We want to build a ride-on rice transplanter that steers itself by satellite positioning, for contractors who can't find skilled drivers any more. One attendant stays aboard to load seedling mats. They must be able to drive it by hand at any time, and stop it at once. Plan on 300 a year. It's a mid-priced machine: cost matters, but it has to survive long days in wet, gritty mud.

It plants six rows, 300 mm apart, from standard mats of 580 x 280 x 25 mm. A wet mat weighs about 6 kg. It should carry nine on the planter, eight spares and the attendant (900 N on the seat). Farmers want to set the hill spacing anywhere from closer than 14 cm to wider than 19 cm, in a few steps, and the depth between 1.5 and 3 cm. At around 16 cm spacing it should plant at 1.2 m/s. The rows should stay within 5 cm of the planned line, and the depth should hold when the machine leans by up to 6 degrees.

Keep it under 750 kg dry, or it sinks. With everything fitted it must stay within 4 m long, 2.5 m wide and 2.7 m high for the trailer and the shed door (anything swung out for field work doesn't count). Leave 35 cm clear under the middle of the machine. The planter has to lift 50 cm to get over the bunds. On the headland it should turn within a 2 m radius at the middle of the rear axle. It also has to hold itself, fully loaded and with the engine off, on a 10 degree field ramp. Everything electrical runs on 12 V. Processes and suppliers are up to you.

## Design

**What the field asks**

- Loaded mass: 640 kg estimated dry + 92 (attendant) + 48 + 54 (mats) = 834 kg, or 8.2 kN.
- A 10° ramp pulls back with 8.2 × sin 10° = 1.42 kN. If mud drag is a fifth of the weight, climbing needs about 3.1 kN.
- 1.2 m/s at 163 mm is 7.4 picks a second in every row.
- Six lanes take 1,800 mm. The mats must also travel sideways past fixed claws by nearly their own width.

**Layout choices**

| Question | Chosen | Rejected, and why |
|---|---|---|
| Picking | Rotor with two claws, 221 rpm | One claw on a crank needs 442 rpm, with four times the inertia force at equal radius |
| Planter drive | Shafts from the travel gearbox | Electric: the 60 N m clutch limit at 7.4 rev/s is 2.8 kW, or 230 A at 12 V |
| Lift | Two parallel levels of links | A single 660 mm arm tilts the planter by 53° over the lift |
| Rear axle in turns | A clutch for each wheel | A solid axle scrubs: at 1.42 m radius the wheels' paths differ 2.5 times. An open differential loses drive when one wheel spins |
| Heading | Two antennas, 1,430 mm apart | One gives no heading at standstill |
| Engine | Under the seat | In front, its belts must pass the steering column and front axle |

The hood then holds the fuel tank, and the crankshaft lies only 233 mm from the pump.

**Travel drive**

A 13.5 kW petrol V-twin drives a hydrostatic unit by two wedge belts. One swash lever sets the speed both ways, so a servo or a hand lever can work it. The 18 cc motor gives 25 N m at 87 bar. An 18:75 stage at 95 % makes about 98 N m at the countershaft, which turns both axles and the planter.

Two more 18:75 stages lead to the rear wheels. After losses about 1,500 N m reaches the wheels: 1,500 / 0.45 = 3.3 kN, against 3.1 needed at the guessed drag. The 140 bar relief allows 2,400 N m, or 5.3 kN, once the drives to both axles are stronger. At 512 rpm the countershaft gives 1.39 m/s, before oil leakage and wheel slip.

The front wheels get a bevel differential, mitre gears over the kingpins and a 12:36 bevel pair. Their 324 mm rolling radius matches the rear wheels' 450.

The parking brake sits on the propeller shaft, ahead of the last 18:75 stage. The ramp needs 1,420 × 0.45 × 18/75 = 153 N m there. A spring-applied brake gives 470, and also bites when oil or current fails.

**Steering that a hand can overrule**

With half the weight in front, each wheel carries 2 kN, 125 mm outside its kingpin. At a friction of 0.6 that is 150 N m each. Through the 160 mm knuckle levers, the 240 mm pitman arm and 18:1, it asks 25 N m at the steering wheel. The hollow-shaft motor gives 7 N m, 16 at peak, so a hydraulic booster does the work. The motor has no brake, and the attendant can turn against it. An encoder on the pitman shaft reports the true angle. Past half lock, the same arm pulls a cable that frees the inner rear clutch.

**Keeping hills, rows and depth right**

The countershaft turns once a pick, so wheel travel sets the spacing: 2,827 × (18/75)² = 163 mm. Four change gears of 28 and 32 teeth also give 125 and 213.

A self-reversing screw moves the mats 10.7 mm a pick for 26 picks, 278 mm in all. At each end a cam advances them by about 12 mm.

Each rotor's five gears turn 4 mm off centre. This swings the claw from 18° at the gate to 66° in the mud, where a sprung rod pushes the seedling out.

The planter rolls ±7° on its hitch. The middle float shifts the lift valve's pilot by cable, so the planter follows the mud. Float bolts set 10, 19, 28 or 35 mm.

The 50 mm cylinder at 100 bar pushes 19.6 kN on a 0.14 m lever: 2.75 kN m. A planter estimated at 140 kg plus 54 kg of mats needs 1.9 × 0.66 = 1.3 kN m.

**Pieces and processes at 300 a year**

| Family | Material | Process, and what it asks |
|---|---|---|
| Frames, links, brackets | S235, S355 | Sawn tube, laser-cut plate, welded, powder coated; sleeves where M10 bolts clamp tubes |
| Gear and chain cases | A356; angle boxes 6061 | Cast with 2° draft, then milled and bored; angle boxes milled from the block |
| Rotor halves, arm bodies | A356 | Gravity die cast |
| Gears | 16MnCr5 | Spurs hobbed, bevels forged and milled, case-hardened |
| Long shafts | Mostly 42CrMo4 | Sawn 19 mm hexagon bar; no splines to cut |
| Hood, floor deck, steps, covers | ASA | Thermoformed and routed; steel carries the feet |
| Lanes, shelves | PP | Injection moulded: 1,800 and 2,400 a year |
| Floats, fuel tank | HDPE | Rotomoulded |
| Claws | Stainless 420 | Laser cut, hardened to 52 HRC, ground |

Bought in: engine, hydrostatic unit, brake, clutches, booster, cylinder, valve, traverse screw, cardan shaft, bearings, seat and guidance units.

**Wires and hoses through the mud**

A 25 A fuse on the battery post protects everything but the starter and the charging coil, which share a lead. The sleeved harnesses and most hoses are tied to the frame, mainly at welded tabs. The petrol hose runs down the right side, away from the silencer. The float cable hangs in a bow, so that the planter can drop.

**Building and servicing it**

Weld and coat the main frame. Hang the rear axle on two pivots, then slide the complete front axle on to the propeller shaft. Engine, steering, lift, wheels, decks, racks and electronics follow, then harnesses and hoses, and after them the covers and handrail. The planter is built apart and hitched as one unit. The change gear case opens in place. Claws have slotted holes to follow wear.

**Check against the brief**

| Target | Verdict |
|---|---|
| Six rows, standard mats | Met: 300 mm lanes |
| Payload | Places provided; rack and planter strength to be tested; seat beams to be worked out for 900 N at their upper bolt holes |
| Hill spacing | Met without slip: 125, 163, 213 mm. Above 11 % slip the widest falls under 19 cm, and needs other change gears; slip to be measured |
| Depth 1.5–3 cm | Met by setting: 10–35 mm; depth in mud to be tested |
| 1.2 m/s | Not shown: 1.39 by gearing, of which leakage and slip may take 14 %. If they take more, the engine pulley must grow; planting quality to be tested |
| Within 5 cm of the line | To be tested |
| Lean of 6° | Range met: 7° each way; depth while leaning to be tested |
| 750 kg dry | 640 estimated; to be weighed |
| 4 × 2.5 × 2.7 m | Met: 3.56 × 2.20 × 2.38, sighting rod included |
| 35 cm under the middle | Met: 418 mm under the gearbox |
| 50 cm lift | Met on firm ground: 660 × (sin 31° + sin 22°) = 587 mm of travel, and the floats, at the 28 mm depth setting, end 574 mm above the wheels' footing. In mud they clear the surface by that less the wheels' sinkage, so missed where the wheels sink more than 7 cm. The links must swing higher, by an angle to be worked out from the sinkage in the softest field; it may cost a longer cylinder and a wider gap in the rear deck for the lower links |
| 2 m turn | 1.42 m from the inner wheel's lock; to be tested, as the front wheels don't share one turning centre |
| 10° ramp | Brake torque met; tyre grip to be tested |
| Hand driving, stop | Driving met from the seat: levers and wheel. A latching button cuts actuators and ignition, but sits 0.8 m ahead of the backrest, beyond the wheel; it must move closer if a small driver can't reach it seated. Missed from the rear deck, where the button is out of reach: a second one must go on the handrail, in series with the first |
| 12 V | Met: 12 V supply, from which the controller makes 5 V for two sensors |
| 300 a year, mid price | Processes suit the volume; not costed, which must be done before release |

Weak spots, open until changed or agreed by the buyer, whose answer isn't in yet:

- There is one stop button and no obstacle sensor, so the attendant must stay aboard. Switches at the seat and on the decks must stop the machine when nobody is aboard, and, in self-steering, a sensor on the bumper when someone is ahead; its range has to be worked out from the stopping distance.
- The rear mitre gears are sized for 270 N m. At relief pressure, with no front grip, they could see 158 × 75/18 = 658 N m from the countershaft's peak, which also takes the 19 mm shaft past its yield point. The parking brake holds the rear wheels through them, so gears and shafts from gearbox to final drives must be sized for 658 N m. That adds weight, and needs wider axle pivots and more room under the hydrostatic unit. With no rear grip, each front half shaft could see 329 N m through smaller mitre gears, which must be resized too.
- Knuckles and final drives hang lower than the gearbox and run in mud behind seals, whose life in grit must be proved by an endurance test.
- With planter and axle both fully rolled, the lowered platform clears a tyre by an estimated 7 mm. Tolerances must be added up, and the links lengthened if they use it up.
- The controller must stop 10° short of the steering wheel's 510° end.
- Full electrical load is 21 A against 20 A of charging, so it needs a stronger coil or a limit on simultaneous loads.
- At 125 mm spacing, 1.2 m/s would need 289 rpm at the rotors, so the driver should slow down.
- Single rows can't be switched off, and each float's depth is set by its own bolts.

The model below has none of these changes yet. I won't release it without the costing, the second button, the switches, the sensor, the stronger drives to both axles and the higher lift, which needs the sinkage figures first.

design.py (build123d, millimetres) builds the pieces and their assembly, and ends with product, the parts list, where each made piece names the folder of its shop programs. Part 1 of 8:

FILE: design.py
"""Six-row ride-on rice transplanter with a two-antenna satellite steering kit.

The front axle is at x = 0 and the machine drives toward -x; its left side is -y.
"""
import functools
import math
from bisect import bisect
from contextlib import contextmanager
from itertools import accumulate

from build123d import *


def sin(degrees):
    return math.sin(math.radians(degrees))


def cos(degrees):
    return math.cos(math.radians(degrees))


def tan(degrees):
    return math.tan(math.radians(degrees))


def polar(radius, angle, centre=(0, 0)):
    return (centre[0] + radius * cos(angle), centre[1] + radius * sin(angle))


def ring(radius, count, first=0, centre=(0, 0)):
    return [polar(radius, first + 360 * k / count, centre) for k in range(count)]


def square(half, centre=(0, 0)):
    return [(centre[0] + i * half, centre[1] + j * half) for i in (-1, 1) for j in (-1, 1)]


def heading(a, b):
    return math.degrees(math.atan2(b[1] - a[1], b[0] - a[0]))


# ============================== Sizes
YEARLY = 300
SIDES = (-1, 1)  # left, right
UP, DOWN, FRONT, REAR, LEFT, RIGHT = (0, 0, 1), (0, 0, -1), (-1, 0, 0), (1, 0, 0), (0, -1, 0), (0, 1, 0)

# Materials and finishes
STEEL, S355, SHEET = "mild steel S235", "structural steel S355", "steel DC01"
GEAR_STEEL, SHAFT_STEEL, C45 = "case-hardening steel 16MnCr5", "alloy steel 42CrMo4", "steel C45"  # bar for shafts is bought quenched and tempered
CAST_ALU, BAR_ALU, PROFILE_ALU, BRONZE = "aluminium A356", "aluminium 6061-T6", "aluminium 6063-T6", "phosphor bronze"
WHITE, DARK, RED, ZINC, BLACK, ALU = "#e9e7df paint", "#2a2b2c paint", "#c0281e paint", "zinc steel", "blackened steel", "aluminium"
WHITE_PLASTIC, BLACK_PLASTIC, GREY_PLASTIC, RUBBER = "#efede6 plastic", "#1b1c1e plastic", "#b9bcbd plastic", "black rubber"

# Fits
PLAY = 0.1  # running and sliding fits, on the diameter
TIGHT = 0.04  # press fits, on the diameter
JOURNAL = {d: d + (0.015 if d > 20 else 0.013) for d in (20, 25, 30, 35, 40, 65)}  # bearing journals, m5
WELD_GAP = 0.4  # a tube in the hole that it is welded into
FORK_PLAY, CAST_PLAY = 0.75, 0.3  # end play on each side: between welded or bent lugs, and between cast faces
CASE_PIN, DIAMOND = (6, 20), (5.95, 1.6, 4.4)  # the pins of gearbox and final drives; a diamond head's diameter, land and width
CASE_PIN_ZONE, IDLER_PIN_ZONE = 0.05, 0.02  # position of pin holes, which are reamed in one set-up with joint face and bearing seats
LEAD_IN = 0.5
DRAFT = 2  # castings

# Screws without lock nuts get threadlocker, and those in the floats sealant. Cases are filled with fluid grease; they and the sun gears' ends are shut on liquid gasket
# Steel sheets that aren't tumbled have their cut edges dressed by hand before they are coated
# Metric threads: pitch, clearance hole (ISO 273)
PITCH = {3: 0.5, 4: 0.7, 5: 0.8, 6: 1, 8: 1.25, 10: 1.5, 12: 1.75, 16: 2, 20: 2.5}
CLEAR = {3: 3.4, 4: 4.5, 5: 5.5, 6: 6.6, 8: 9, 10: 11, 12: 13.5, 16: 17.5}
CAP_HEAD = {3: (5.5, 2.5), 4: (7, 3), 5: (8.5, 4), 6: (10, 5), 8: (13, 6), 10: (16, 8)}  # ISO 4762: head, key
BUTTON_HEAD = {4: (7.6, 2.2, 2.5), 5: (9.5, 2.75, 3)}  # ISO 7380: head, height, key
LOCK_NUT = {5: (8, 4.7, 6.2), 6: (10, 5.2, 7), 8: (13, 6.8, 9.2), 10: (16, 8.4, 11.4), 16: (24, 14.8, 19.6), 20: (30, 18, 24)}  # ISO 7040: flats, hexagon, height
TAPPING_D, TAPPING_PILOT, TAPPING_CLEAR = 4.8, 3.8, 5.5  # ISO 7049

# Rolling bearings, ISO 15: bore, outside, width, grams
BEARINGS = {
    "6004": (20, 42, 12, 69), "6006": (30, 55, 13, 116), "6008": (40, 68, 15, 190),
    "6205": (25, 52, 15, 128), "6207": (35, 72, 17, 288), "6806": (30, 42, 7, 26),
    "6906": (30, 47, 9, 45), "6913": (65, 90, 13, 210), "3206": (30, 62, 24, 290),
    "NJ205": (25, 52, 15, 140),
}

# Main sizes
WHEELBASE, FRONT_TRACK, REAR_TRACK = 1200, 1080, 1200
FRONT_R, REAR_R = 324, 450  # the front tyre, 650 nominal, rolls as fast as its gears drive it
FLOOR, DECK_T, SKIRT, DECK_HALF = 720, 4, 55, 580  # top of the floor deck
REAR_FLOOR, REAR_PLATE_T, REAR_PLATE_X, REAR_PLATE_HALF = 953, 3, (682, 1315), 600
FORM_DRAFT, FORM_R = 5, 16

# Main frame
RAIL, CROSS = (40, 80, 3), (60, 80, 3)
RAIL_Y, RAIL_X = 360, (-540, 1045)
RAIL_TOP = FLOOR - DECK_T
RAIL_Z, RAIL_LOW = RAIL_TOP - RAIL[1] / 2, RAIL_TOP - RAIL[1]
RAIL_IN, RAIL_OUT = RAIL_Y - RAIL[0] / 2, RAIL_Y + RAIL[0] / 2
CROSS_X = (-510, -210, 660, 1015)
PAD_T, PAD_PITCH, PAD_HALF = 12, 70, 90
DECK_SCREW_X, STRINGER_BOLT_X = (-470, -150, 160, 420), (-40, 290, 590)
BOLT_SLEEVE, SLEEVE_HOLE = (17.2, 2.9), 17.5  # welded into a tube wherever an M10 bolt clamps it
FLOOR_BEARER, FLOOR_BEARER_X, BEARER, REAR_BEARER_X, STEP_NOSE = (70, 6), (-125, -35, 80), (30, 30, 2), 1010, -330
PLUG_GRIP, PLUG_DEPTH, PLUG_HEAD = 0.08, 12, 4

# Decks and steps
DECK_PLAN = [(-480, 160, 150), (-435, 330, 150), (-300, 520, 150), (800, 520, 150)]  # right half: corner circles
DECK_END, ENGINE_BAY = 745, (215, 270)
STEP_PLAN = [(-330, 560, 50), (-290, 630, 50), (-130, 730, 50), (800, 730, 50), (800, 560, 50)]
STEP_END, STEP_SCREW_Y, SEAM = 715, (615, 700), 2
DRAIN = (90, 14)
STRINGER_X, STRINGER_T, STRINGER_NOSE = (-125, 755), 6, (-450, 10)  # its nose tapers to clear the bumper
OUTRIGGER, OUTRIGGER_X, OUTRIGGER_END = (30, 40, 2.5), (-100, 357, 732), 757
TREAD_T, TREAD_LIP, STEP_SCREW_X = 3, 30, (*OUTRIGGER_X[:2], 690)  # a steel plate carries the plastic of walkway and step
TREAD_LOW = RAIL_TOP - TREAD_T
TREAD_NOSE = [(STRINGER_NOSE[0], 510, 20), (-405, 572, 20), (-345, 572, 10), (-305, 645, 30), (-140, 748, 30)]  # ahead of the outriggers it follows the skirts
WALKWAY_DRAINS = [(x, y) for x in (-280, -170, 130, 250) for y in (440, 480, 520)]
STIRRUP, STIRRUP_Y, STIRRUP_LOW, STIRRUP_R = (22, 2), 745, 520, 50
STIRRUP_PATH = [(x, 0, z) for x, z in ((383, 708), (383, STIRRUP_LOW), (706, STIRRUP_LOW), (706, 708))]
LOOP, LOOP_Y, LOOP_HALF, LOOP_X, LOOP_R = (28, 3), 575, 165, (761, 1280), 60
LOOP_Z = REAR_FLOOR - LOOP[0] / 2
LOOP_PATH = [(LOOP_X[0], -LOOP_HALF, 680), (LOOP_X[0], -LOOP_HALF, LOOP_Z), (LOOP_X[1], -LOOP_HALF, LOOP_Z),
             (LOOP_X[1], LOOP_HALF, LOOP_Z), (LOOP_X[0], LOOP_HALF, LOOP_Z), (LOOP_X[0], LOOP_HALF, 680)]
UPPER_STEP_X, UPPER_STEP_HALF, STEP_OUT = 1025, 295, 780
UPPER_STEP_Z, UPPER_STEP_NOTCH = REAR_FLOOR + REAR_PLATE_T, (690, 936)  # its end skirts are cut away over the tyre, inside this y and below this z
DECK_WING = (765, 1285, 755)  # the steel deck runs on under the upper steps: from x, to x, to y
TRESTLE, TRESTLE_X, KNEE_T, KNEE_TIP = (50, 40, 3), 965, 8, (1190, 1290)  # a beam under all four deck tubes, on two knees
TRESTLE_LOW = REAR_FLOOR - LOOP[0] - TRESTLE[1]
POD_Y, POD_HALF, POD_NOSE, POD_SLOPE, POD_SCREW = 440, 135, 470, 22, (712, 70)
COVER_X, COVER_HALF, COVER_TOP, COVER_T = 200, 300, 1030, 3
GRILLE, GRILLE_Z, GRILLE_T = (400, 190), 870, 1.5
GRILLE_SCREWS = [(i * (GRILLE[0] / 2 + 14), j * (GRILLE[1] / 2 - 10)) for i in SIDES for j in SIDES]
HANDLE, HANDLE_SCREWS = (12, 32), [(s * 80, 125) for s in SIDES]  # bar, stand-off; above the middle of the grille

# Hood and meter panel; rows: height, half width, nose, tail, fullness
HOOD_ROWS = [(690, 222, -612, -40, 2.8), (860, 210, -584, -52, 2.8), (1020, 193, -510, -66, 2.8), (1170, 150, -402, -95, 2.8)]
HOOD_TOP, HOOD_T, HOOD_EDGE_R, HOOD_WIDEST = HOOD_ROWS[-1][0], 3, 25, -300
HOOD_END = -195
HOOD_TRIM = [(-308, 700, 10), (-298, 925, 150), (HOOD_END + 35, 1106, 10), (HOOD_END + 35, 700, 10)]
PANEL_ROWS = [(1150, 130, -394, -192, 3), (1205, 112, -368, -202, 3), (1250, 86, -335, -214, 3)]
PANEL_TOP, PANEL_SCREWS, STOP_AT = PANEL_ROWS[-1][0], [(-285, -52), (-285, 52)], (-278, 0)
LAMP_WINDOW = [(-125, 835, 25), (125, 835, 25), (105, 965, 20), (-105, 965, 20)]
LAMP_FOOT, PANEL_SPACER, STOP_HOLE = [(-565, -50), (-565, 50)], (12, 2.5), 60
FILLER_WINDOW = (-410, 1020, 55)  # in the right side of the hood

# Front carrier, bumper and sighting rod
CARRIER, POST_X, POST_Y, POST_PLATE_T = (40, 40, 3), -410, 610, 10
CARRIER_Z = RAIL_LOW - PAD_T - CARRIER[1] / 2
BUMPER, BUMPER_R, BUMPER_NOSE = (32, 2), 150, -625
BUMPER_Z = CARRIER_Z + (CARRIER[1] + BUMPER[0]) / 2
BUMPER_PATH = [(-385, -553, 0), (-570, -410, 0), (BUMPER_NOSE, -180, 0), (BUMPER_NOSE, 180, 0), (-570, 410, 0), (-385, 553, 0)]
LUG_T, LUG_REACH, EYE = 5, 25, (24, 12)
SIGHT_D, SIGHT_LEAN, SIGHT_LENGTH, SIGHT_TIP, SIGHT_SOCKET = 10, 23, 590, (18, 140), 30
SIGHT_KNEE, SIGHT_R = polar(70, 135), 100
SIGHT_PATH = [(*polar(EYE[0] / 2, 135), 0), (*SIGHT_KNEE, 0), (*polar(SIGHT_LENGTH, 90 + SIGHT_LEAN, SIGHT_KNEE), 0)]
MARKER_ARM, MARKER_ROD, MARKER_Z, MARKER_SWING = (10, 370), (8, -215, 340), 646, {-1: -23, 1: 62}

# Spare seedling racks and antenna bar
POST, POST_Z, POST_BOLT = (50, 50, 2.5), (555, 1030), 32
RACK, RACK_HALF, RACK_TOP, RACK_R = (25, 2), 105, 2000, 50
RACK_FOOT, RACK_BASE_HALF = POST_Z[1] + POST[1], RACK_HALF + 22
RACK_GUSSET, POST_DISC = (100, 25, 3), (80, 12, 55, 762)  # half length, drop, thickness; diameter, hole, behind the post, height
RACK_PATH = [(-RACK_HALF, 0, RACK_FOOT), (-RACK_HALF, 0, RACK_TOP), (RACK_HALF, 0, RACK_TOP), (RACK_HALF, 0, RACK_FOOT)]
SHELF, SHELF_T, SHELF_R, SHELF_RIB = (610, 310, 28), 3, 40, (2.2, 8)
SHELF_Z, SHELF_PITCH, SHELF_TILT, SHELF_OUT = 1140, 260, 3, 162
SHELF_ARM, SHELF_SCREW_Y = (25, 3, 290), (-100, 100)
SHELF_SCREW_X = [s * RACK_HALF + 12 for s in SIDES]
FOOT, FOOT_BOLT = (84, 40, 4), 28
ARCH, ARCH_TOP, ARCH_R = (30, 2), 2295, 70
ARCH_FOOT = RACK_TOP + RACK[0] / 2 + FOOT[2]
ARCH_PATH = [(0, -POST_Y, ARCH_FOOT), (0, -POST_Y, ARCH_TOP), (0, POST_Y, ARCH_TOP), (0, POST_Y, ARCH_FOOT)]
ANTENNA_Y, ANTENNA_Z, ANTENNA_D, BRACKET_T = 715, 2315, 156, 3

# Handrail, seat and fittings
HANDRAIL, HANDRAIL_X, HANDRAIL_Y, HANDRAIL_TOP, HANDRAIL_R = (25, 2), 1250, 740, 1555, 50
HANDRAIL_FOOT_X, GRAB_X, GRAB_TOP, GRAB_BAR = 1170, 890, 1290, (16, 1.5)
RAIL_FOOT = UPPER_STEP_Z + DECK_T + FOOT[2]
HANDRAIL_PATH = [(0, -HANDRAIL_Y, RAIL_FOOT), (0, -HANDRAIL_Y, HANDRAIL_TOP), (0, HANDRAIL_Y, HANDRAIL_TOP), (0, HANDRAIL_Y, RAIL_FOOT)]
GRAB_PATH = [(GRAB_X, 0, RAIL_FOOT), (GRAB_X, 0, GRAB_TOP), (HANDRAIL_X - HANDRAIL[0] / 2, 0, GRAB_TOP)]
SOLE_BOLT_X = (930, 1170)
SIGNAL, SIGNAL_Z, SIGNAL_T = (100, 70, 195), 1360, 1.5
DOSER_SCREW_Z = (1050, 1190)
SEAT_BEAM, SEAT_Y, SEAT_R, SEAT_BOLT_X = (32, 3), 150, 64, (275, 455)
SEAT_BEAM_Z = COVER_TOP - COVER_T - SEAT_BEAM[0] / 2
SEAT_FOOT_Z = (RAIL_Z - 24, RAIL_Z + 24)
SEAT_FOOT_BOLTS = [(s * SEAT_Y, z) for s in SIDES for z in SEAT_FOOT_Z]
SEAT_BEAM_PATH = [(614, 0, RAIL_LOW), (614, 0, SEAT_BEAM_Z), (258, 0, SEAT_BEAM_Z)]
SEAT_HALF, SEAT_RAKE = 205, 12

HEX, SOCKET_DEPTH, CHIP_ROOM, HEX_LEAD = 19, 27, 6, (18, 3)  # lead-in cone: diameter at the end, length
HUB_BORE = HEX + 2 * PLAY  # bought hubs that slide on the bar as it is drawn
LONG_SHAFT, LONG_SHAFT_TIP = 500, 20  # a longer shaft has only the corners of its ends ground off
BACKLASH, PINION_TEETH, WHEEL_TEETH, MODULE, FIRST_MODULE = 0.06, 18, 75, 2.5, 1.5
CENTRES, FIRST_CENTRES = (m * (PINION_TEETH + WHEEL_TEETH) / 2 for m in (MODULE, FIRST_MODULE))
BEVEL_MODULE, BEVEL_TOE, BEVEL_BACKLASH, MITRE_TEETH, KINGPIN_TEETH, CROWN_TEETH = 4, 0.72, 0.075, 16, 12, 36
BEVEL_ANGLE, BEVEL_TIP, BEVEL_ROOT, BEVEL_SHIFT, BEVEL_FLARE = 25, 0.85, 1.1, 0.3, 14  # stub teeth, forged and then milled
SEAT_D, KEY, KEY_DEPTH, GEAR_KEY = 32, (10, 8), 5, 20  # DIN 6885 A
GEAR_SEAT = SEAT_D + 0.06
MITRE_BACK, WHEEL_WIDTH, FIRST_WIDTH = 38, 24, 22
MITRE_HUB, SIDE_HUB, SPIDER_HUB = [(36, 40), (JOURNAL[30], 66)], [(36, 40), (30, 62)], [(24, 45)]
HEAVY_MODULE, HEAVY_BACK, HEAVY_HUB = 5, 46, [(36, 48), (JOURNAL[30], 74)]  # the mitres of the rear drive: 1390 MPa on the flank at 270 N m
KINGPIN_BACK, KINGPIN_HUB = 76, [(34, 90), (JOURNAL[30], 103)]
CROWN_BACK, CROWN_HUB = 33, [(52, 40)]

# Angle box, from the apex of its gears
BOX_HALF, BOX_BOLT, CARTRIDGE_BOLT, BOX_BORE, BOX_SEAT, MUD_RING = 52, 43, 32, 72, 40, (36, 5)
CARTRIDGE = dict(outside=[(BOX_BORE - 0.06, BOX_HALF), (103, 65), (72, 69)], bore=[(61.98, 64), (52, 69)], start=BOX_SEAT)
SWIVEL_CLIP = (62, 2.5, 74.6)  # DIN 471 65: groove, thickness, outside
SLEEVE = dict(outside=[*CARTRIDGE["outside"][:2], (72, 76), (JOURNAL[65], 132), (SWIVEL_CLIP[0], 134.65), (JOURNAL[65], 138)], bore=[CARTRIDGE["bore"][0], (52, 66), (41, 116), (49, 118), (55, 138)], start=BOX_SEAT)
CARTRIDGE_FACE = CARTRIDGE["outside"][1][1]
CENTRING_RING, RING_SEAT = (30, 24, 16), 33  # spigot, bore, length; its seat in an angle box
HEAVY_FACE, HEAVY_HALF, HEAVY_BORE, HEAVY_CARTRIDGE_BOLT, HEAVY_FLAT = 58, 60, 88, 36, 51
HEAVY_BOLTS = [(i * 47, j * 51) for i in SIDES for j in SIDES]  # in the side view
HEAVY_CARTRIDGE = dict(outside=[(HEAVY_BORE - 0.06, HEAVY_FACE), (115, 68), (72, 77)], bore=[(61.98, 72), (52, 77)], start=HEAVY_HUB[0][1])

# Gearbox; shaft places from the differential's axis
AXLE_Z, GEARBOX_Y, GEARBOX_PAD, GEARBOX_SEAT = 545, 128, {-1: 76, 1: 86}, 48
COUNTER_AT = polar(CENTRES, 33)
OUTPUT_AT, INPUT_AT = (2 * COUNTER_AT[0], 0), polar(FIRST_CENTRES, 45, COUNTER_AT)
TUBE_BOLTS, HST_BOLTS = [(i * 28, j * 50) for i in SIDES for j in SIDES], [(110, 112), (190, 85), (150, 72)]
TAKEOFF_BOLTS = [(OUTPUT_AT[0] + x, z) for x, z in HEAVY_BOLTS]
WHEEL_FROM, FIRST_FROM = 23, -47
DIFF_CASE = dict(outside=[(JOURNAL[40], -48), (47, -47), (108, 13), (138, WHEEL_FROM), (103.94, 26)], bore=[(30 + PLAY, -40.2), (94, 26)], start=-63)
DIFF_WHEEL = dict(outside=[(MODULE * (WHEEL_TEETH + 2), 47), (47, 48), (JOURNAL[40], 63)], bore=[(104, 27), (94, 40.2), (30 + PLAY, 63)], start=WHEEL_FROM)
DIFF_BOLTS, CROSS_PIN = ring(61, 4), (16, 107)  # two screw heads stand over the ends of the pin
COUNTERSHAFT = dict(outside=[(JOURNAL[30], FIRST_FROM - 1), (GEAR_SEAT, FIRST_FROM + FIRST_WIDTH), (37, WHEEL_FROM), (MODULE * (PINION_TEETH + 2), 47), (36, 48), (JOURNAL[30], 61)], start=-61)
OUTPUT_SHAFT = dict(outside=[(JOURNAL[30], -48), (37, WHEEL_FROM), (GEAR_SEAT, 48), (JOURNAL[30], 61)], start=-61)
INPUT_SHAFT = dict(outside=[(JOURNAL[20], -48), (23, FIRST_FROM), (FIRST_MODULE * (PINION_TEETH + 2), FIRST_FROM + FIRST_WIDTH), (22.5, 48), (JOURNAL[20], 60)], start=-60)
INPUT_HEX, INPUT_SOCKET = 12, 18
GEARBOX_PLUGS, FINAL_PLUGS, KNUCKLE_PLUGS = [(60, -85), (235, 70)], [polar(78, 180), polar(78, 50)], ring(62, 2, 90)  # screws that shut the drain and the filler

# Front axle
KINGPIN_Y, AXLE_TUBE, FLANGE_T, FOOT_T = 415, (60, 5), 12, 10
KINGPIN_DROP = AXLE_Z - FRONT_R
KNUCKLE_HALF, KNUCKLE_R, KNUCKLE_ROOM, KNUCKLE_TOP, KNUCKLE_NOSE, KNUCKLE_LEDGE = 56, 94, (80, 96), 145, 126, 100
KNUCKLE_STEP, SWIVEL_LOW, COVER_BOLTS, ARM_BOLTS, KNUCKLE_BORE = 62, 89, ring(87.5, 6), [(80, 35), (80, 80)], 163
SWIVEL_SCREW = [(0, (SWIVEL_LOW + KNUCKLE_TOP) / 2)]
KNUCKLE_COVER = dict(outside=[(2 * KNUCKLE_R, 0), (KNUCKLE_BORE - 0.08, 3), (66, 14)], bore=[(0, -2), (44, 0), (52, 14)], start=-8)
FRONT_SHAFT = dict(key=25.5, gear_end=34.35, bearing=96, hub=128)  # its shoulder sets the crown wheel on its cone
REAR_SHAFT = dict(key=27.5, gear_end=40, bearing=43, hub=77)
HUB_HEX, HUB_SEAT, HUB_NUT = 28, 49, 37
HUB = dict(outside=[(56, 38), (130, 50), (70, 54)], bore=[(HUB_HEX - 0.5, 54)])
WHEEL_BOLTS, SEAL = ring(50, 4, 45), (35, 62, 8)

# Wheels
RIM_T, RIM_WIDTH, DISC_T, TYRE_BASE, SPOKE = 3, 50, 10, 10, (30, 30, 2)
FRONT_TYRE = dict(rim=252, rib=307, outside=FRONT_R, width=78, lugs=18)
REAR_TYRE = dict(rim=368, rib=425, outside=REAR_R, width=RIM_WIDTH, lugs=24)
PADDLE, FRONT_DISC_T, RIM_HOOP = (130, 8), 5, (28, 3)
HOOP_R = REAR_TYRE["rim"] - RIM_HOOP[0] / 2

# Rear axle
AXLE_BEAM, AXLE_HALF, END_PLATE_T, HANGER_T, AXLE_ROLL, AXLE_STOP_Y = (50, 60, 4), 421, 15, 8, 2.5, 320
PIVOT_X, PIVOT_D, PIVOT_BOLTS = CROSS_X[3], 32, ring(31, 3, 90)
BRAKE_D, BRAKE_LENGTH, BRAKE_RECESS, BRAKE_BOLTS = 130, 60, (82, 13), [(i * 36, j * 42) for i in SIDES for j in SIDES]
BRAKE_HUB = (7, 65)  # the propeller shaft and the rear pinion shaft slide into it
FINAL_RISE = AXLE_Z - REAR_R
FINAL_LEAD = math.sqrt(CENTRES**2 - FINAL_RISE**2)
CROSS_SHAFT_X, FINAL_Y, FINAL_SEAT = WHEELBASE - FINAL_LEAD, 476, 15
FINAL_BOLTS, SIDE_CLUTCH_Y, SIDE_CLUTCH_BOLTS, SIDE_CLUTCH_PILOT = ring(46, 4, 45), AXLE_HALF - 50, ring(62, 3, -90), 62
RELEASE_LEVER, RELEASE_HIGH, RELEASE_STOP, RELEASE_SWING = 40, 62, 70, 40
TORQUE_ARM_Y, NOSE_X = 125, CROSS_X[2]  # two arms reach forward to a second pivot, under the seat
FINAL_PINION = dict(outside=[(JOURNAL[30], -15), (36, -13), (MODULE * (PINION_TEETH + 2), 13), (36, 15), (JOURNAL[30], 28)], start=-28)
PIVOT_TUBE = dict(outside=[(80, 0), (PIVOT_D - 0.06, 78)], bore=[(24, 78)], start=-6)
PIVOT_BOSS = dict(outside=[(46.1, 29.8)], bore=[(36, 29.8)], start=-29.8)

# Engine, belts and speed control
CRANK_X, CRANK_HEIGHT, CRADLE_Z, CRADLE_T, MOUNT_D, MOUNT_H, MOUNT_STUD = 450, 125, 560, 8, 50, 15, 20
ENGINE_FOOT = CRADLE_Z + CRADLE_T + MOUNT_H
CRANK_AT, PUMP_AT, BELT_Y = (CRANK_X, ENGINE_FOOT + CRANK_HEIGHT), (227, 640), -221
STARTER_STUDS, STARTER_FACE, ENGINE_SOCKET = [(40, 15), (75, 15)], 163, (88, 60)
ENGINE_BOLTS = [(i * 95, y) for i in SIDES for y in (-110, 90)]
SILENCER, SILENCER_D, TAIL_PIPE = (-150, 205), 105, [(130, -184, 192), (345, -184, 192), (395, -184, 85)]  # it blows down, away from the deck
SHIELD_TOP, SHIELD_T, SHIELD_SCREWS = 270, 1, [(s * 90, SILENCER[0]) for s in SIDES]
FUEL_INLET, THROTTLE_INLET, HST_LOW = (-55, 100, 190), (-143, 180, 170), 607
PULLEYS, PULLEY_WIDTH, PULLEY_BORE, GROOVE_PITCH = (80, 135), 36, 20, 15
GROOVE = (12.7, 13, 38, 2.75)  # ISO 4183 SPA: top, depth, angle, datum below the rim
LEVER_X, LEVER_T, LEVER_Z, LEVER_LENGTH, LEVER_HEX, TRUNNION_Y, SERVO_Y, SPEED_SWING = 68, 4, 665, 50, 10, -40, -270, 20
SERVO_BOLTS, PULLEY_KEY = square(26), ((6, 6), 3.5)  # DIN 6885 A
PTO_Y, PTO_Z = GEARBOX_Y + GEARBOX_PAD[1] + BOX_HALF, AXLE_Z + COUNTER_AT[1]
CLUTCH_X, CLUTCH_BOLTS = PIVOT_X - CROSS[0] / 2 - HANGER_T, [(-56, 0), (56, 0)]
# Four change gears set the hills 163 mm apart as drawn, 125 with both large ones driving and 213 with both small ones
CHANGE_MODULE, CHANGE_TEETH, CHANGE_WIDTH, CHANGE_GAP, SPACING_X = 2, (28, 32), 12, 14, 790
CHANGE_CENTRES = CHANGE_MODULE * sum(CHANGE_TEETH) / 2
SPACING_BOLTS, SPACING_HALF = [(CHANGE_CENTRES / 2, s * 27) for s in SIDES], 40
SPACING_FOOT_X = SPACING_X + SPACING_HALF + HANGER_T / 2

# Steering; stations run down the column from the wheel's rim
WHEEL_AT, COLUMN_LEAN, WHEEL_D = (-59, 0, 1362), 20, 360
COLUMN, COLUMN_T = (50, 3), 6
MOTOR_TOP, MOTOR_FOOT, BOOSTER_TOP, BOOSTER_FOOT, PITMAN_TOP, PITMAN_T = -62, -140, -726, -876, -888, 10
PITMAN_HEX, PITMAN_WASHER = 30, (42, 5)
COLUMN_BOLTS, MOTOR_BOLTS = ring(36, 4, 45), ring(52, 4, 45)
STEERING_TURN, STEERING_RATIO, PITMAN_TIP, KNUCKLE_TIP, BALL_HIGH, SOCKET_REACH = 510, 18, (240, 16), (160, 65), 22, 20
COLUMN_FRAME = Pos(WHEEL_AT) * Rot(0, COLUMN_LEAN, 0)
PITMAN_BALL = (COLUMN_FRAME * Pos(*PITMAN_TIP, PITMAN_TOP + BALL_HIGH)).position
KNUCKLE_BALL = Vector(-KNUCKLE_TIP[0], KINGPIN_Y + KNUCKLE_TIP[1], FRONT_R + KNUCKLE_LEDGE + PITMAN_T + BALL_HIGH)
ENCODER_FOOT, ENCODER_BOLTS, HOOD_STAY_T, TIE_ROD_D = -941, [(0, -28), (0, 28)], 5, 12
PITMAN_EAR, STEERING_STOP_X = 55, -225  # the cables of the side clutches
# At full lock a lobe of the pitman arm meets a leg of the steering stop; the controller steers to 10 degrees of the wheel short of it
PITMAN_LOBE, PITMAN_SWING = (178, 26, 20), STEERING_TURN / STEERING_RATIO
LOCK_HALF = PITMAN_LOBE[0] * sin(PITMAN_SWING) + PITMAN_LOBE[1] * cos(PITMAN_SWING) + PITMAN_LOBE[2]
STEERING_STOP = [(88, 0), (88, -45, 20), (168, -115, 30), (168, -178, 15), (LOCK_HALF, -178, 4), (LOCK_HALF, -135, 16)]  # one half, from under the cross member

# Driver's controls, to the right of the column behind the hood
CONSOLE_Z, CONTROL_X, CONTROL_Y = 980, -110, {"speed": 125, "lift": 160, "throttle": 195}
CONTROL_PIVOT, CONTROL_SWING, CONTROL_SCREWS, CONTROL_OUTLET = (0, 30), 30, [(-28, 0), (28, 0)], (-40, 0, 12)
PEDAL_AT, PEDAL_SWING, PEDAL_OUTLET = (CROSS_X[1], 270), 15, (22, 0, 20)
PEDAL_BOLTS, CONTROL_HOLES = [(PEDAL_AT[0] + s * 40, PEDAL_AT[1]) for s in SIDES], [(-170, 160), (-80, PEDAL_AT[1])]
PEDAL_LUG = (19, 50, 8)  # reach from the cross member, width, thickness
SHEATH_REACH, SHEATH_T, ADJUSTER_HEAD, SPEED_STOP, SPEED_HOOK = 95, 8, 12, (60, -125), 36

# Lift linkage
LINK_X, LINK_Z, LINK_LENGTH, LINK_POSE, LINK_SWING = 1078, (680, 910), 660, 11, (-22, 31)
LINK_PIN, LINK_BUSH, LINK_TUBE, LINK_T, LOWER_LINK_Y, TOP_LINK_Y = 20, (23, 25), (35, 7), 8, 76, 20
PORTAL_IN, PORTAL_T, PIN_HEAD = 100, 8, (24, 30, 6)  # head: flats, diameter, depth of the flats
HITCH_PINS = [polar(LINK_LENGTH, LINK_POSE, (LINK_X, z)) for z in LINK_Z]
HITCH_X = HITCH_PINS[0][0]
CRANK_ARM = (160, -95)  # length, angle from the top link
RAM_PIN, CYLINDER_PIN = polar(CRANK_ARM[0], CRANK_ARM[1] + LINK_POSE, (LINK_X, LINK_Z[1])), (700, 765)
RAM_LENGTH, CYLINDER_LENGTH, CYLINDER_BORE, RAM_D, CYLINDER_PORT = 262, 250, 50, 25, (37, 0, 36)
ROLL_Z, ROLL, ROLL_POSE, ROLL_COLLAR = 700, 7, 4, 6
PEG_RISE, PEG_D, TONGUE_T = 215, 16, 8
PEG_LENGTH = (PORTAL_IN - (PEG_RISE + PEG_D / 2) * sin(ROLL) - TONGUE_T / 2 * cos(ROLL)) / (1 + cos(ROLL))  # the pegs meet at full roll
ROLL_SPRING = dict(wire=4, outer=36, active_coils=8, free_length=130)
CARDAN_X, YOKE_NECK, YOKE_HUB, CARDAN_PIN, CARDAN_TUBE, CARDAN_BAR = 1110, 46, 30, 12, 390, 380

# Planter: its own frame has x = 0 at the gates, and the mud lies at z = MUD
GATE_X, PLANTER_Z, GATE_Z, MUD, ROW_PITCH = 2080, 470, 170, -110, 300
ROWS = [(k - 2.5) * ROW_PITCH for k in range(6)]
CASE_Y = {"left": -2 * ROW_PITCH, "middle": 0, "right": 2 * ROW_PITCH}
PLANTER = Pos(0, 0, ROLL_Z) * Rot(ROLL_POSE, 0, 0) * Pos(GATE_X, 0, PLANTER_Z - ROLL_Z)

# Seedling platform; stations run up the lanes from the gates, and heights from the lanes' floor
LANE_R, LANE_SLOPE, LANE_SPAN, LANE_T, LANE_RIB, LANE_WALL = 2600, 64, (34, 908), 3, 3, 45
LANE_CENTRE, LANE_MIDDLE = polar(-LANE_R, 90 - LANE_SLOPE, (0, GATE_Z)), sum(LANE_SPAN) / 2
PLATFORM_HALF, SHUTTLE_POSE, SHUTTLE_PICKS, SHUTTLE_LEAD = 3 * ROW_PITCH, -56, 26, 10.7
SHUTTLE_STROKE = SHUTTLE_PICKS * SHUTTLE_LEAD
LANE_RAIL, RAIL_STATIONS, SIDE_PLATE_T = (25, 25, 2), (47, 450, 600, 760, 893), 3
RAIL_HEIGHT = -LANE_T - LANE_RAIL[1] / 2 - 0.03
LANE_SCREWS = [(RAIL_STATIONS[k], s * 122) for k in (0, 4) for s in SIDES]
EXTENSION, EXTENSION_LIFT, SLAT_PITCH = (296, 250), 13, 30
GUIDE, GUIDE_HEIGHT, GUIDE_HALF, SHOE_Y, SHOE_SCREW, LOWER_SHOE = (28, 2), -62, 885, (-660, 660), 20, 11.9
ROLLER, ROLLER_STATIONS, ROLLER_HEIGHT, ROLLER_SPAN, ROLLER_PIN, PLUG_LENGTH = (45, 1.5), (115, 375), -26.5, (14, 875), 20, 20
FEED_BELT_Y, FEED_BELT_WIDTH, HANGER_Y, FEED_LEVER_Y, FEED_LEVER, FEED_REST, FEED_SWING, FEED_CLUTCH = 70, 76, -10.8, 6, (105, 5), 196, 34, 16
BELT_STRETCH, FEED_CLUTCH_D, FEED_BOSS, FEED_WEIGHT, UPPER_SHOE, SHOE_FOOT = 0.2, 26, 35, (77, -22, 18), (24, 28, 12), 7
RETAINER_STATIONS, RETAINER_HEIGHT, RETAINER_BAR, RETAINER_D = (150, 480), 52, 12, 5
GATE_RAIL = [(3, 32), (3, -3), (-19, -3), (-19, -52), (-23, -52), (-23, -31), (-32, -31), (-32, -28), (-22, -28), (-22, -3), (-32, -3), (-32, 0), (0, 0), (0, 32)]
GATE_HALF, GATE, GATE_BOLT = PLATFORM_HALF + SHUTTLE_STROKE / 2 + 5, (26, 16), (65, -42)
# Shims under the gate rail set the bite: 16 mm with none, 12 with two as drawn, 8 with four. The platform follows in slots
SHIM_T, SHIMS = 2, 2
BITE_SET = SHIM_T * SHIMS
CHEEK_STATION = -GATE_RAIL[2][0] - BITE_SET - 0.5


def lane_slope(station):
    return LANE_SLOPE - math.degrees(station / LANE_R)


def lane(station, height=0.0):
    return polar(LANE_R + height, 90 - lane_slope(station), LANE_CENTRE)


# Planter drive; roller chain ISO 606 06B
CHAIN_PITCH, CHAIN_ROLLER, SPROCKET_T, SPROCKET_TEETH = 9.525, 6.35, 5, (15, 30)
ROTOR_MODULE, ROTOR_TEETH, ROTOR_GEAR_T, ROTOR_Y, ROTOR_POSE = 2.5, 22, 10, 85, 36
# The five gears of a rotor turn 4 mm off their centres. They swing the claw from 18 degrees at the gate to 66 in the mud, which stands the seedling up
THROW, SUN_TURN, ARM_MEAN, ARM_REACH = 4, -40, 34, 175
ROTOR_R = 2 * math.hypot(ROTOR_MODULE * ROTOR_TEETH, 2 * THROW)
BRANCH_CENTRES, BRANCH_SLOPE, FEED_CENTRES, FEED_SLOPE = 29.5 * CHAIN_PITCH, 9, 196.3, 130
CROSS_AT = (-82, 88.5)
ROTOR_AT = polar(BRANCH_CENTRES, BRANCH_SLOPE, CROSS_AT)
FEED_AT = polar(FEED_CENTRES, FEED_SLOPE, CROSS_AT)
CASE_HALF, CASE_SEAT, CASE_BOLT, CHEEK_T = 45, 31, (38, 14), 5
FEED_SPACER_T = 10
FEED_CASE_Y = PTO_Y + BOX_HALF + FLANGE_T + FEED_SPACER_T + CASE_HALF
FEED_CAM, FEED_STRIKE, FEED_SHAFT_END, SLIDER_Y, SLIDER_HALF, SCREW_BRACKET_Y = (38, 6), 15, -162, -340, 25, -545
FEED_CAM_POSE = (FEED_STRIKE - 360 * (SHUTTLE_STROKE / 2 - SHUTTLE_POSE) / SHUTTLE_LEAD) % 360  # a cam lifts the feed lever once, as the platform turns back
SLIDER_BOLTS, BEARING_BOLTS = [(32, -10), (32, 14)], [(0, -45), (0, 45)]
SHUTTLE_T, SHUTTLE_GUSSET = 8, (115, 100, 10, 6)  # gusset: along the bracket, along the rail, toe, thickness
ROTOR_TOP, ROTOR_ROOM, IDLER_PIN, SUN_FLATS, ARM_HEX, CAM_HEX, CAM_SHAFT_D = 22, 5.2, (12, 32), 26, 17, 8, 10
ROTOR_SCREWS = [(i * 82, j * 46) for i in SIDES for j in SIDES]
ROTOR_PLUG, CHAIN_PLUG = [(38, 22)], [(100, 18)]  # grease goes in and water out

# Planting arm: x runs back from the claw's tip through the arm's shaft
ARM_WIDTH, ARM_FLANGE_T, ARM_LID_T, ARM_SCREWS = 16, 4, 2, [(21, 22), (-21, 44), (-123, -23)]
ARM_Z = ROW_PITCH / 2 - ROTOR_Y
NOSE_END, NOSE_TOP, SPRING_ROOM, CLAW_SCREW_X = -138, -2, (-116, -66), (-121, -132)
CAM_LOW, CAM_HIGH, CAM_RISE, CAM_DROP, CAM_T, ARM_LEVER_T, ARM_BUSH = 8, 19, (225, 105), -95, 8, 4, (12, 10)
CAM_END = ARM_Z + ARM_WIDTH / 2 - 1  # the lid shuts the cam in
LEVER_PIVOT, LEVER_TOE, LEVER_NOSE, TOE_R = (-24, 26), (24, -14), (-19, -38), 4  # toe and nose from the pivot, with the rod out
LEVER_LIFT = heading(LEVER_PIVOT, (0, 0)) - heading((0, 0), LEVER_TOE) + math.degrees(math.acos(
    (math.hypot(*LEVER_PIVOT)**2 + math.hypot(*LEVER_TOE)**2 - (CAM_HIGH + TOE_R)**2) / (2 * math.hypot(*LEVER_PIVOT) * math.hypot(*LEVER_TOE))))
NOSE_AT = polar(math.hypot(*LEVER_NOSE), heading((0, 0), LEVER_NOSE) + LEVER_LIFT, LEVER_PIVOT)
ROD_D, ROD_Y, ROD_OUT, ROD_PAD_T, CLIP_T, PUSHER_T = 8, -14, LEVER_PIVOT[0] + LEVER_NOSE[0], 3, 0.7, 3
ROD_CLIP, ROD_NOTCH = ROD_OUT - SPRING_ROOM[0] - ROD_PAD_T - CLIP_T, 2 * TOE_R + 0.6
ROD_STUB, CLIP_D, ROD_BUSH, ROD_SEAL = 5, 6, (10, 15), (12, 3)
ROD_SPRING = dict(wire=1.4, outer=12, active_coils=14, free_length=56, shot_peened=True)  # 23 to 62 N, once a pick

# Planter frame, floats and guards
BEAM_AT, BEAM_HALF = (-206, 82), 885
BEAM_TOP, BEAM_FRONT, BEAM_BACK = BEAM_AT[1] + POST[1] / 2, BEAM_AT[0] - POST[0] / 2, BEAM_AT[0] + POST[0] / 2
ROLL_AT = (HITCH_X - GATE_X, ROLL_Z - PLANTER_Z)
MAST_FRONT = ROLL_AT[0] + CROSS[0] / 2 + ROLL_COLLAR
UPRIGHT_Y, UPRIGHT_SLOPE, UPRIGHT_R = 860, 54, 100
UPRIGHT_BOLT = polar(-GUIDE[0], 90 - UPRIGHT_SLOPE, lane(RAIL_STATIONS[3], GUIDE_HEIGHT))
UPRIGHT_PATH = [(x, 0, z) for x, z in ((BEAM_AT[0], BEAM_TOP), (BEAM_AT[0], UPRIGHT_BOLT[1] - (BEAM_AT[0] - UPRIGHT_BOLT[0]) * tan(UPRIGHT_SLOPE)), polar(-25, -UPRIGHT_SLOPE, UPRIGHT_BOLT))]
SIDE_GUARD_PATH, SIDE_GUARD_RISE = [(0, 760, 0), (0, 1089, 0), (260, 1089, 0)], 22
# Swung out to its stop with the rod drawn out by 380, a line marker scribes the mud 1800 from the middle
MARKER_TUBE, MARKER_TUBE_END, MARKER_CLAMP, LINE_MARKER_SWING, MARKER_STOP = (14, 1.5), 540, (24, 16), 113, (22, 6)
LINE_MARKER_PATH, LINE_MARKER_R, LINE_MARKER_Z = [(60, 0, 0), (600, 0, 0), (600, 0, -70)], 25, 240
MUD_GUARD, MUD_GUARD_T, MUD_GUARD_TABS = (-252, 530, 280), 2, (-90, 90)  # x, width, top
MUD_GUARD_Y = 690
FLOAT_NOSE, FLOAT_SHOULDER, FLOAT_TAIL, FLOAT_HALF, FLOAT_WAIST, FLOAT_TOP, FLOAT_T, FLOAT_EDGE = -225, -15, 470, 180, 58, 35, 3.5, 9
FLOAT_CABLE_BOW = ((LINK_X + HITCH_X) / 2, -175, 520)  # it hangs beside the links, long enough for the lowered planter
FLOAT_PIVOT, FLOAT_PIN, FLOAT_SWING, FLOAT_SCREWS = (100, MUD + 57), (-165, MUD + 88), 2.5, [(0, -25), (0, 25)]
DEPTH_HOLES = [(-12, -7), (0, 0), (-12, 9), (0, 18)]  # the floats' bolts set 35, 28, 19 or 10 mm of planting depth
FLOAT_EAR_TOP, FLOAT_CABLE_Y = FLOAT_PIN[1] - MUD + DEPTH_HOLES[-1][1] + 9, -32
FLOAT_EAR, FLOAT_SKI = CASE_HALF + CHEEK_T + FORK_PLAY, [(FLOAT_NOSE, 18), (FLOAT_NOSE + 100, 0)]

# Guidance kit
CONTROLLER_Z, CONTROLLER, CONTROLLER_LID_T, BOX_BOLT_PITCH = 885, (140, 240, 90), 2, 170
BOX_BOLT_Z = [CONTROLLER_Z + s * BOX_BOLT_PITCH / 2 for s in SIDES]
BOARD, BOARD_RISE, BOARD_SEAT = (120, 180, 1.6), 15, 74
BOARD_SCREWS = [(i * 54, j * 83) for i in SIDES for j in (-1, 0, 1)]
LID_SCREWS = [(i * 76, j * 90) for i in SIDES for j in (-1, 0, 1)]
GLAND_X, GLAND_DEPTH, KEY_RISE = (-42, -14, 14, 42), 34, 70
PLUGS = {  # the board's nets, from pin 1 on
    "J1": "GND BAT",
    "J2": "ANGLE +5V AUX AUX CANH STEER - GND LAMP COIL CANL GND",
    "J3": "DRIVE CANH DRIVE LIFT RAISE LIFT HOLD +5V AUX CANH GND CANL START HEIGHT LOWER CLUTCH BRAKE GND GND CANL",
    "J4": "AUX CANH GND CANL",
    "J5": "KEY AUX",
}
RACK_LEG = (POST_X + RACK_HALF, POST_Y)
TABLET, TABLET_AT, TABLET_TURN, TABLET_TILT = (230, 150, 32), (-190, 380, 1330), -28, 10
TABLET_FRAME = Pos(TABLET_AT) * Rot(0, 0, TABLET_TURN) * Rot(0, -TABLET_TILT, 0) * Plane.YZ.location
TABLET_ARM_Z, MODEM_Z, LEG_BOLTS, TABLET_SCREWS = 1300, 1855, [(0, -22), (0, 22)], [(-19, -15), (19, 15)]  # AMPS pattern
IMU_SCREW_X, IMU_PLUG = (-50, 100), (25, -322)

# Battery, tank and lift valve
BATTERY_AT, BATTERY, TERMINAL, STRAP, STRAP_FOOT = (628, 450), (128, 196, 170), (-30, 70, 10), (30, 2), 15
BATTERY_BOLTS = [(BATTERY_AT[0] + s * (BATTERY[0] / 2 + STRAP_FOOT), BATTERY_AT[1]) for s in SIDES]
CABLE_HOLES = [(530, 408), (530, 492)]
DECK_HOLES = [([(-296, 0)], 128), ([IMU_PLUG, *CABLE_HOLES], 28)]  # for the steering column and the cables
TANK_X, TANK, TANK_T, TANK_CORNER, TANK_NECK = -410, (160, 270, 260), 4, 40, (45, 52, 82, 34)  # neck: slope, diameter, reach from the corner's centre, opening
NECK_FRAME = Pos(TANK[1] / 2 - TANK_CORNER, TANK[2] - TANK_CORNER) * Rot(0, 0, TANK_NECK[0] - 90)
PICK_UP, PETROL_HOLE, FUSE_REACH = (30, 14), (-290, 150), 40  # pick-up: y, hole
TANK_STRAP_X = 45
TANK_TAPER = (TANK_STRAP_X - STRAP[0] / 2) * tan(DRAFT)
TANK_BOLTS = [(TANK_X + t * TANK_STRAP_X, s * (TANK[1] / 2 - TANK_TAPER + STRAP_FOOT)) for s in SIDES for t in SIDES]
VALVE_Y, VALVE_HIGH, PILOT_AT, PILOT_TRAVEL = -222, 50, (50, -30, 10), 13
VALVE_BOLT_Y = (VALVE_Y - 28, VALVE_Y + 28)

# Tie tabs: the copy that each is welded to, its foot, the way it stands out and the way the bundle runs
TAB, TAB_SLOT, COLUMN_UP = (18, 10, 2), (8, 3), (sin(COLUMN_LEAN), 0, cos(COLUMN_LEAN))
TABS = {
    **{f"supply {k}": ("Frame rail-2", (x, RAIL_Y + 10, RAIL_LOW), DOWN, REAR) for k, x in enumerate((-270, 200), 1)},
    "supply 3": ("Engine cradle-1", (440, RAIL_IN, 600), RIGHT, REAR),
    "starter 1": ("Frame rail-2", (620, RAIL_Y, RAIL_LOW), DOWN, LEFT),
    "starter 2": ("Seat member-1", (642, 190, RAIL_LOW), DOWN, LEFT),
    **{f"rail {k}": ("Frame rail-2", (x, RAIL_IN, z), LEFT, REAR) for k, (x, z) in enumerate(((-322, 647), (-100, 644), (270, 680), (840, 705)), 1)},
    **{f"member {k}": ("Cross member-2", (CROSS_X[1] + CROSS[0] / 2, y, 665), REAR, LEFT) for k, y in enumerate((140, -190), 1)},
    "seat": ("Seat member-1", (665, 130, RAIL_TOP), UP, LEFT),
    "rear": ("Cross member-3", (CROSS_X[3] - CROSS[0] / 2, 170, 690), FRONT, LEFT),
    **{f"column {k}": ("Column tube-1", tuple((COLUMN_FRAME * Pos(0, COLUMN[0] / 2, z)).position), RIGHT, COLUMN_UP) for k, z in enumerate((-610, -470, -330), 1)},
    **{name: ("Cross member-2", (CROSS_X[1], y, RAIL_LOW), DOWN, REAR) for name, y in (("pressure", -110), ("carry-over 1", -160), ("petrol 1", 260))},
    "carry-over 2": ("Frame rail-1", (260, -RAIL_IN, 650), RIGHT, REAR),
    **{name: ("Engine cradle-1", (545, y, CRADLE_Z), DOWN, REAR) for name, y in (("brake feed", -64), ("brake drain", -90))},
    "petrol 2": ("Frame rail-2", (185, RAIL_IN, 700), LEFT, REAR),
}


# ============================== Sketches and features
def frame(at=(0, 0, 0), z=UP, x=None):
    """A place whose z axis points along z."""
    z = Vector(z).normalized()
    x = Vector(x or (REAR if abs(z.X) < 0.99 else RIGHT))
    return Plane(at, x - z * x.dot(z), z).location


def side_plane(y=0.0):
    """The side view at y: sketch x is the product's x, sketch y is up, and it extrudes to the left."""
    return Plane.XZ.offset(-y)


def outline(corners):
    """A polygon; a corner (x, y, r) is rounded."""
    with BuildSketch(mode=Mode.PRIVATE) as sketch:
        points = [c[:2] for c in corners]
        turn = sum(a[0] * b[1] - a[1] * b[0] for a, b in zip(points, points[1:] + points[:1]))
        Polygon(*(points if turn > 0 else points[::-1]), align=None)
        for x, y, r in (c for c in corners if len(c) == 3):
            fillet(sketch.vertices().sort_by_distance((x, y, 0))[0], r)
    return sketch.sketch


def slab(x0, x1, y0, y1, r=0):
    return outline([(x, y, r) if r else (x, y) for x, y in ((x0, y0), (x1, y0), (x1, y1), (x0, y1))])


def hull(circles, grow=0.0):
    """A taut band round circles (x, y, r), which are given in order round it."""
    circles = [(x, y, r + grow) for x, y, r in circles]
    if sum(a[0] * b[1] - a[1] * b[0] for a, b in zip(circles, circles[1:] + circles[:1])) < 0:
        circles.reverse()
    with BuildSketch(mode=Mode.PRIVATE) as sketch:
        if len(circles) == 1:
            with Locations(circles[0][:2]):
                Circle(circles[0][2])
        else:
            pairs = list(zip(circles, circles[1:] + circles[:1]))
            ways = [heading(a, b) - math.degrees(math.acos((a[2] - b[2]) / math.dist(a[:2], b[:2]))) for a, b in pairs]
            with BuildLine():
                for (a, b), way, following in zip(pairs, ways, ways[1:] + ways[:1]):
                    Line(polar(a[2], way, a), polar(b[2], way, b))
                    CenterArc(b[:2], b[2], way, (following - way) % 360)
            make_face()
    return sketch.sketch

def stepped(outside, bore=(), start=0.0, edge=LEAD_IN):
    """The half section of a turned piece. Steps are (diameter, z at which it ends); outer corners get a lead-in."""
    def stair(steps):
        return [(d / 2, z) for (d, end), begin in zip(steps, [start, *(s[1] for s in steps)]) for z in (begin, end)]

    corners = [Vector(c) for c in stair(outside) + stair(bore or [(0, outside[-1][1])])[::-1]]
    points = []
    for before, corner, after in zip(corners[-1:] + corners, corners, corners[1:] + corners[:1]):
        into, out = corner - before, after - corner
        if edge and corner.X > 0 and into.cross(out).Z > 0 and min(into.length, out.length) > 2 * edge:
            points += [corner - into.normalized() * edge, corner + out.normalized() * edge]
        else:
            points.append(corner)
    return Plane.XZ * outline([(p.X, p.Y) for p in points])


def hexagon(flats):
    return outline(ring(flats / 2 / cos(30), 6))


def flatted(d, flats):
    """A circle with two flats."""
    with BuildSketch(mode=Mode.PRIVATE) as sketch:
        Circle(d / 2)
        Rectangle(d, flats, mode=Mode.INTERSECT)
    return sketch.sketch


def pad(sketch, z0, z1, mode=Mode.ADD, on=Plane.XY):
    """Extrudes a sketch from z0 to z1 of a plane."""
    extrude(on.offset(z0) * sketch, z1 - z0, dir=on.z_dir, mode=mode)


def pocket(sketch, z0, z1, on=Plane.XY):
    pad(sketch, z0, z1, Mode.SUBTRACT, on)


def bosses(points, d, z0, z1, on=Plane.XY, mode=Mode.ADD):
    with BuildSketch(mode=Mode.PRIVATE) as sketch:
        with Locations(*[tuple(p[:2]) for p in points]):
            Circle(d / 2)
    pad(sketch.sketch, z0, z1, mode, on)


def holes(points, d, z0, z1, on=Plane.XY):
    bosses(points, d, z0, z1, on, Mode.SUBTRACT)


def blind_threads(points, d, mouth, end, on=Plane.XY):
    """Tapped holes from mouth to end, with the tap drill two pitches deeper."""
    holes(points, d, mouth, end, on)
    holes(points, round(d - PITCH[d] + 0.01, 1), mouth, end + math.copysign(2 * PITCH[d], end - mouth), on)


def drafted(circles, z0, z1, grow=0.0, mode=Mode.ADD, draft=DRAFT):
    """A band round circles that narrows by the draft from z0 to z1."""
    loft([Pos(0, 0, z0) * hull(circles, grow), Pos(0, 0, z1) * hull(circles, grow - abs(z1 - z0) * tan(draft))], ruled=True, mode=mode)


def box_tube(size, z0, z1):
    """Rectangular hollow section (width, height, wall) along z."""
    w, h, wall = size
    pad(slab(-w / 2, w / 2, -h / 2, h / 2, 2 * wall), z0, z1)
    pocket(slab(wall - w / 2, w / 2 - wall, wall - h / 2, h / 2 - wall, wall), z0, z1)


def round_tube(size, z0, z1):
    d, wall = size
    bosses(ORIGIN, d, z0, z1)
    holes(ORIGIN, d - 2 * wall, z0, z1)


def bent_tube(size, points, radius):
    """Tube (diameter, wall), or rod if the wall is 0, bent through the points."""
    d, wall = size
    with BuildLine(mode=Mode.PRIVATE) as path:
        FilletPolyline(*points, radius=radius)
    with BuildSketch(Plane(points[0], z_dir=Vector(points[1]) - Vector(points[0])), mode=Mode.PRIVATE) as sketch:
        Circle(d / 2)
        if wall:
            Circle(d / 2 - wall, mode=Mode.SUBTRACT)
    sweep(sketch.sketch, path.wire())


def folded(points, thickness, radius):
    """The edge view of bent sheet. The points follow one face, and the metal lies to their left."""
    line = [Vector(p) for p in points]
    ways = [(b - a).normalized() for a, b in zip(line, line[1:])]
    near, far = [], []
    for p, a, b in zip(line, ways[:1] + ways, ways + ways[-1:]):
        q = p + Vector(-a.Y - b.Y, a.X + b.X) * (thickness / (1 + a.dot(b)))
        turn = a.cross(b).Z
        near.append((p.X, p.Y, radius + thickness * (turn > 0)) if abs(turn) > 1e-6 else (p.X, p.Y))
        far.append((q.X, q.Y, radius + thickness * (turn < 0)) if abs(turn) > 1e-6 else (q.X, q.Y))
    return outline(near + far[::-1])


def flank(module, teeth, backlash, root=1.25, tip=1.0, angle=20, shift=0.0, flare=0):
    """(radius, half the tooth's angle there) at the root, and at three points up the involute; its foot leans out by flare."""
    pitch_r = module * teeth / 2
    base_r = pitch_r * cos(angle)

    def half(r):
        press = math.acos(min(base_r / r, 1))
        return math.degrees((module * (math.pi / 2 + 2 * shift * tan(angle)) - backlash) / (2 * pitch_r) + tan(angle) - math.radians(angle) - math.tan(press) + press)

    low, top = pitch_r + (shift - root) * module, pitch_r + (shift + tip) * module
    first = max(base_r / cos(flare), low)
    return [(low, half(first) + math.degrees((first - low) * tan(flare) / low)), *((r, half(r)) for r in (first, (first + top) / 2, top))]


def spur(module, teeth):
    """An involute spur gear with a tooth on +x."""
    (low, a0), (first, a1), (middle, a2), (top, a3) = flank(module, teeth, BACKLASH * module)
    with BuildSketch(mode=Mode.PRIVATE) as sketch:
        edges = []
        for k in range(teeth):
            at, step = 360 * k / teeth, 360 / teeth
            for s in SIDES:
                edges.append(Edge.make_three_point_arc(polar(first, at + s * a1), polar(middle, at + s * a2), polar(top, at + s * a3)))
                if first > low:
                    edges.append(Edge.make_line(polar(low, at + s * a0), polar(first, at + s * a1)))
            edges.append(Edge.make_three_point_arc(polar(top, at - a3), polar(top, at), polar(top, at + a3)))
            edges.append(Edge.make_three_point_arc(polar(low, at + a0), polar(low, at + step / 2), polar(low, at + step - a0)))
        make_face(edges)
    return sketch.sketch


def bevel_point(teeth, mate, rise, share, module):
    """(r, z) from the apex of a point that stands rise above the pitch cone at the heel, scaled toward the apex by share."""
    cone = math.degrees(math.atan2(teeth, mate))
    return ((module * teeth / 2 + rise * cos(cone)) * share, (module * mate / 2 - rise * sin(cone)) * share)


def bevel_shift(teeth, mate):
    return BEVEL_SHIFT * ((teeth < mate) - (teeth > mate))


def bevel_rim(teeth, mate, module=BEVEL_MODULE):
    """The blank's corners round the teeth: toe root, toe tip, heel tip, heel root."""
    low, top = (module * (bevel_shift(teeth, mate) + rise) for rise in (-BEVEL_ROOT - 0.2, BEVEL_TIP))
    return [bevel_point(teeth, mate, rise, share, module) for rise, share in ((low, BEVEL_TOE), (top, BEVEL_TOE), (top, 1), (low, 1))]


def bevel_flank(teeth, mate, side, stock=0.0, module=BEVEL_MODULE):
    """One side of a tooth gap at the heel: its root, three points up the involute of the back cone, and a point clear of the tip."""
    virtual = teeth * math.hypot(teeth, mate) / mate
    back_r = module * virtual / 2
    rows = flank(module, virtual, BEVEL_BACKLASH * module, BEVEL_ROOT, BEVEL_TIP + 0.1, BEVEL_ANGLE, bevel_shift(teeth, mate), BEVEL_FLARE)
    rows[2:] = [(r, half + math.degrees(stock / r)) for r, half in rows[2:]]
    points = []
    for rise, half in rows + [(rows[3][0] + module, rows[3][1])]:
        r, z = bevel_point(teeth, mate, rise - back_r, 1, module)
        points.append(Vector(*polar(r, 180 / teeth + side * (180 / teeth - half * virtual / teeth)), z))
    return points


def cut_bevel_teeth(teeth, mate, stock=0.0, module=BEVEL_MODULE):
    """Straight bevel teeth, with a tooth on +x and the apex at the origin."""
    def gap(share):
        flanks = [[p * share for p in bevel_flank(teeth, mate, s, stock, module)] for s in SIDES]
        edges = [Edge.make_line(flanks[0][k], flanks[1][k]) for k in (0, 4)]
        for root, foot, middle, tip, clear in flanks:
            edges += [Edge.make_three_point_arc(foot, middle, tip), Edge.make_line(tip, clear)]
            if foot != root:
                edges.append(Edge.make_line(root, foot))
        return Wire(edges)

    with PolarLocations(0, teeth):
        add(Solid.make_loft([gap(BEVEL_TOE - 0.1), gap(1.1)], ruled=True), mode=Mode.SUBTRACT)


def section(x, y0, y1, z0, z1, full, mid):
    """A smooth outline across X at x: y0 to y1 wide at mid, from z0 to z1. full: 2 is an ellipse, 6 nearly square."""
    y, half, edges = (y0 + y1) / 2, (y1 - y0) / 2, []
    turns = [k * 180 / 400 for k in range(401)]
    rises = [abs(sin(t)) ** (2 / full) if 0 < t < 180 else 0 for t in turns]
    for high in (z1 - mid, z0 - mid):
        fine = [Vector(x, y + half * math.copysign(abs(cos(t)) ** (2 / full), cos(t)), mid + high * rise) for t, rise in zip(turns, rises)]
        run = [0, *accumulate((b - a).length for a, b in zip(fine, fine[1:]))]
        spots = [(bisect(run, s) - 1, s) for s in (run[-1] * k / 12 for k in range(1, 12))]
        points = [fine[0], *(fine[i] + (fine[i + 1] - fine[i]) * ((s - run[i]) / (run[i + 1] - run[i])) for i, s in spots), fine[-1]]
        ways = [Vector(0, 0, way * high).normalized() * (run[-1] / 12) for way in (1, -1)]
        edges.append(Edge.make_spline(points, ways, parameters=list(range(13)), scale=False))
    return Wire(edges)


ORIGIN = [(0, 0)]
PIECES = {}


def piece(name=None, **entry):
    """Enters a piece in the parts list, under its function's name."""
    def enter(function):
        make = functools.cache(function)
        make.piece = name or function.__name__.removeprefix("make_").replace("_", " ").capitalize()
        PIECES[make.piece] = entry if "bought" in entry else {"folder": function.__name__.removeprefix("make_"), **entry}
        return make
    return enter


def made(material, finish, **more):
    return piece(material=material, finish=finish, **more)


def bought(what, grams, finish, material="steel", **more):
    return piece(bought=what, grams=grams, finish=finish, material=material, **more)


def threads(points, d, z0, z1, on=Plane.XY, male=False):
    return [{"male": male, "d": d, "pitch": PITCH[d], "from": list(on.from_local_coords((*p, z0))), "to": list(on.from_local_coords((*p, z1)))} for p in points]


# ============================== Pieces
# ---- Standard parts
@functools.cache
def cap_screw(d, length):
    @piece(f"Cap screw M{d}x{length}", bought=f"ISO4762 M{d}x{length}")
    def make():
        head, key = CAP_HEAD[d]
        with BuildPart() as part:
            bosses(ORIGIN, d, -length, 0)
            bosses(ORIGIN, head, 0, d)
            pocket(hexagon(key), d / 2, d)
        return part.part
    return make


@functools.cache
def button_screw(d, length):
    @piece(f"Button screw M{d}x{length}", bought=f"ISO7380 M{d}x{length}")
    def make():
        head, high, key = BUTTON_HEAD[d]
        with BuildPart() as part:
            revolve(Plane.XZ * outline([(0, -length), (d / 2, -length), (d / 2, 0), (head / 2, 0), (head / 2, 0.3 * high), (0.45 * d, high), (0, high)]), Axis.Z)
            pocket(hexagon(key), high / 3, high)
        return part.part
    return make
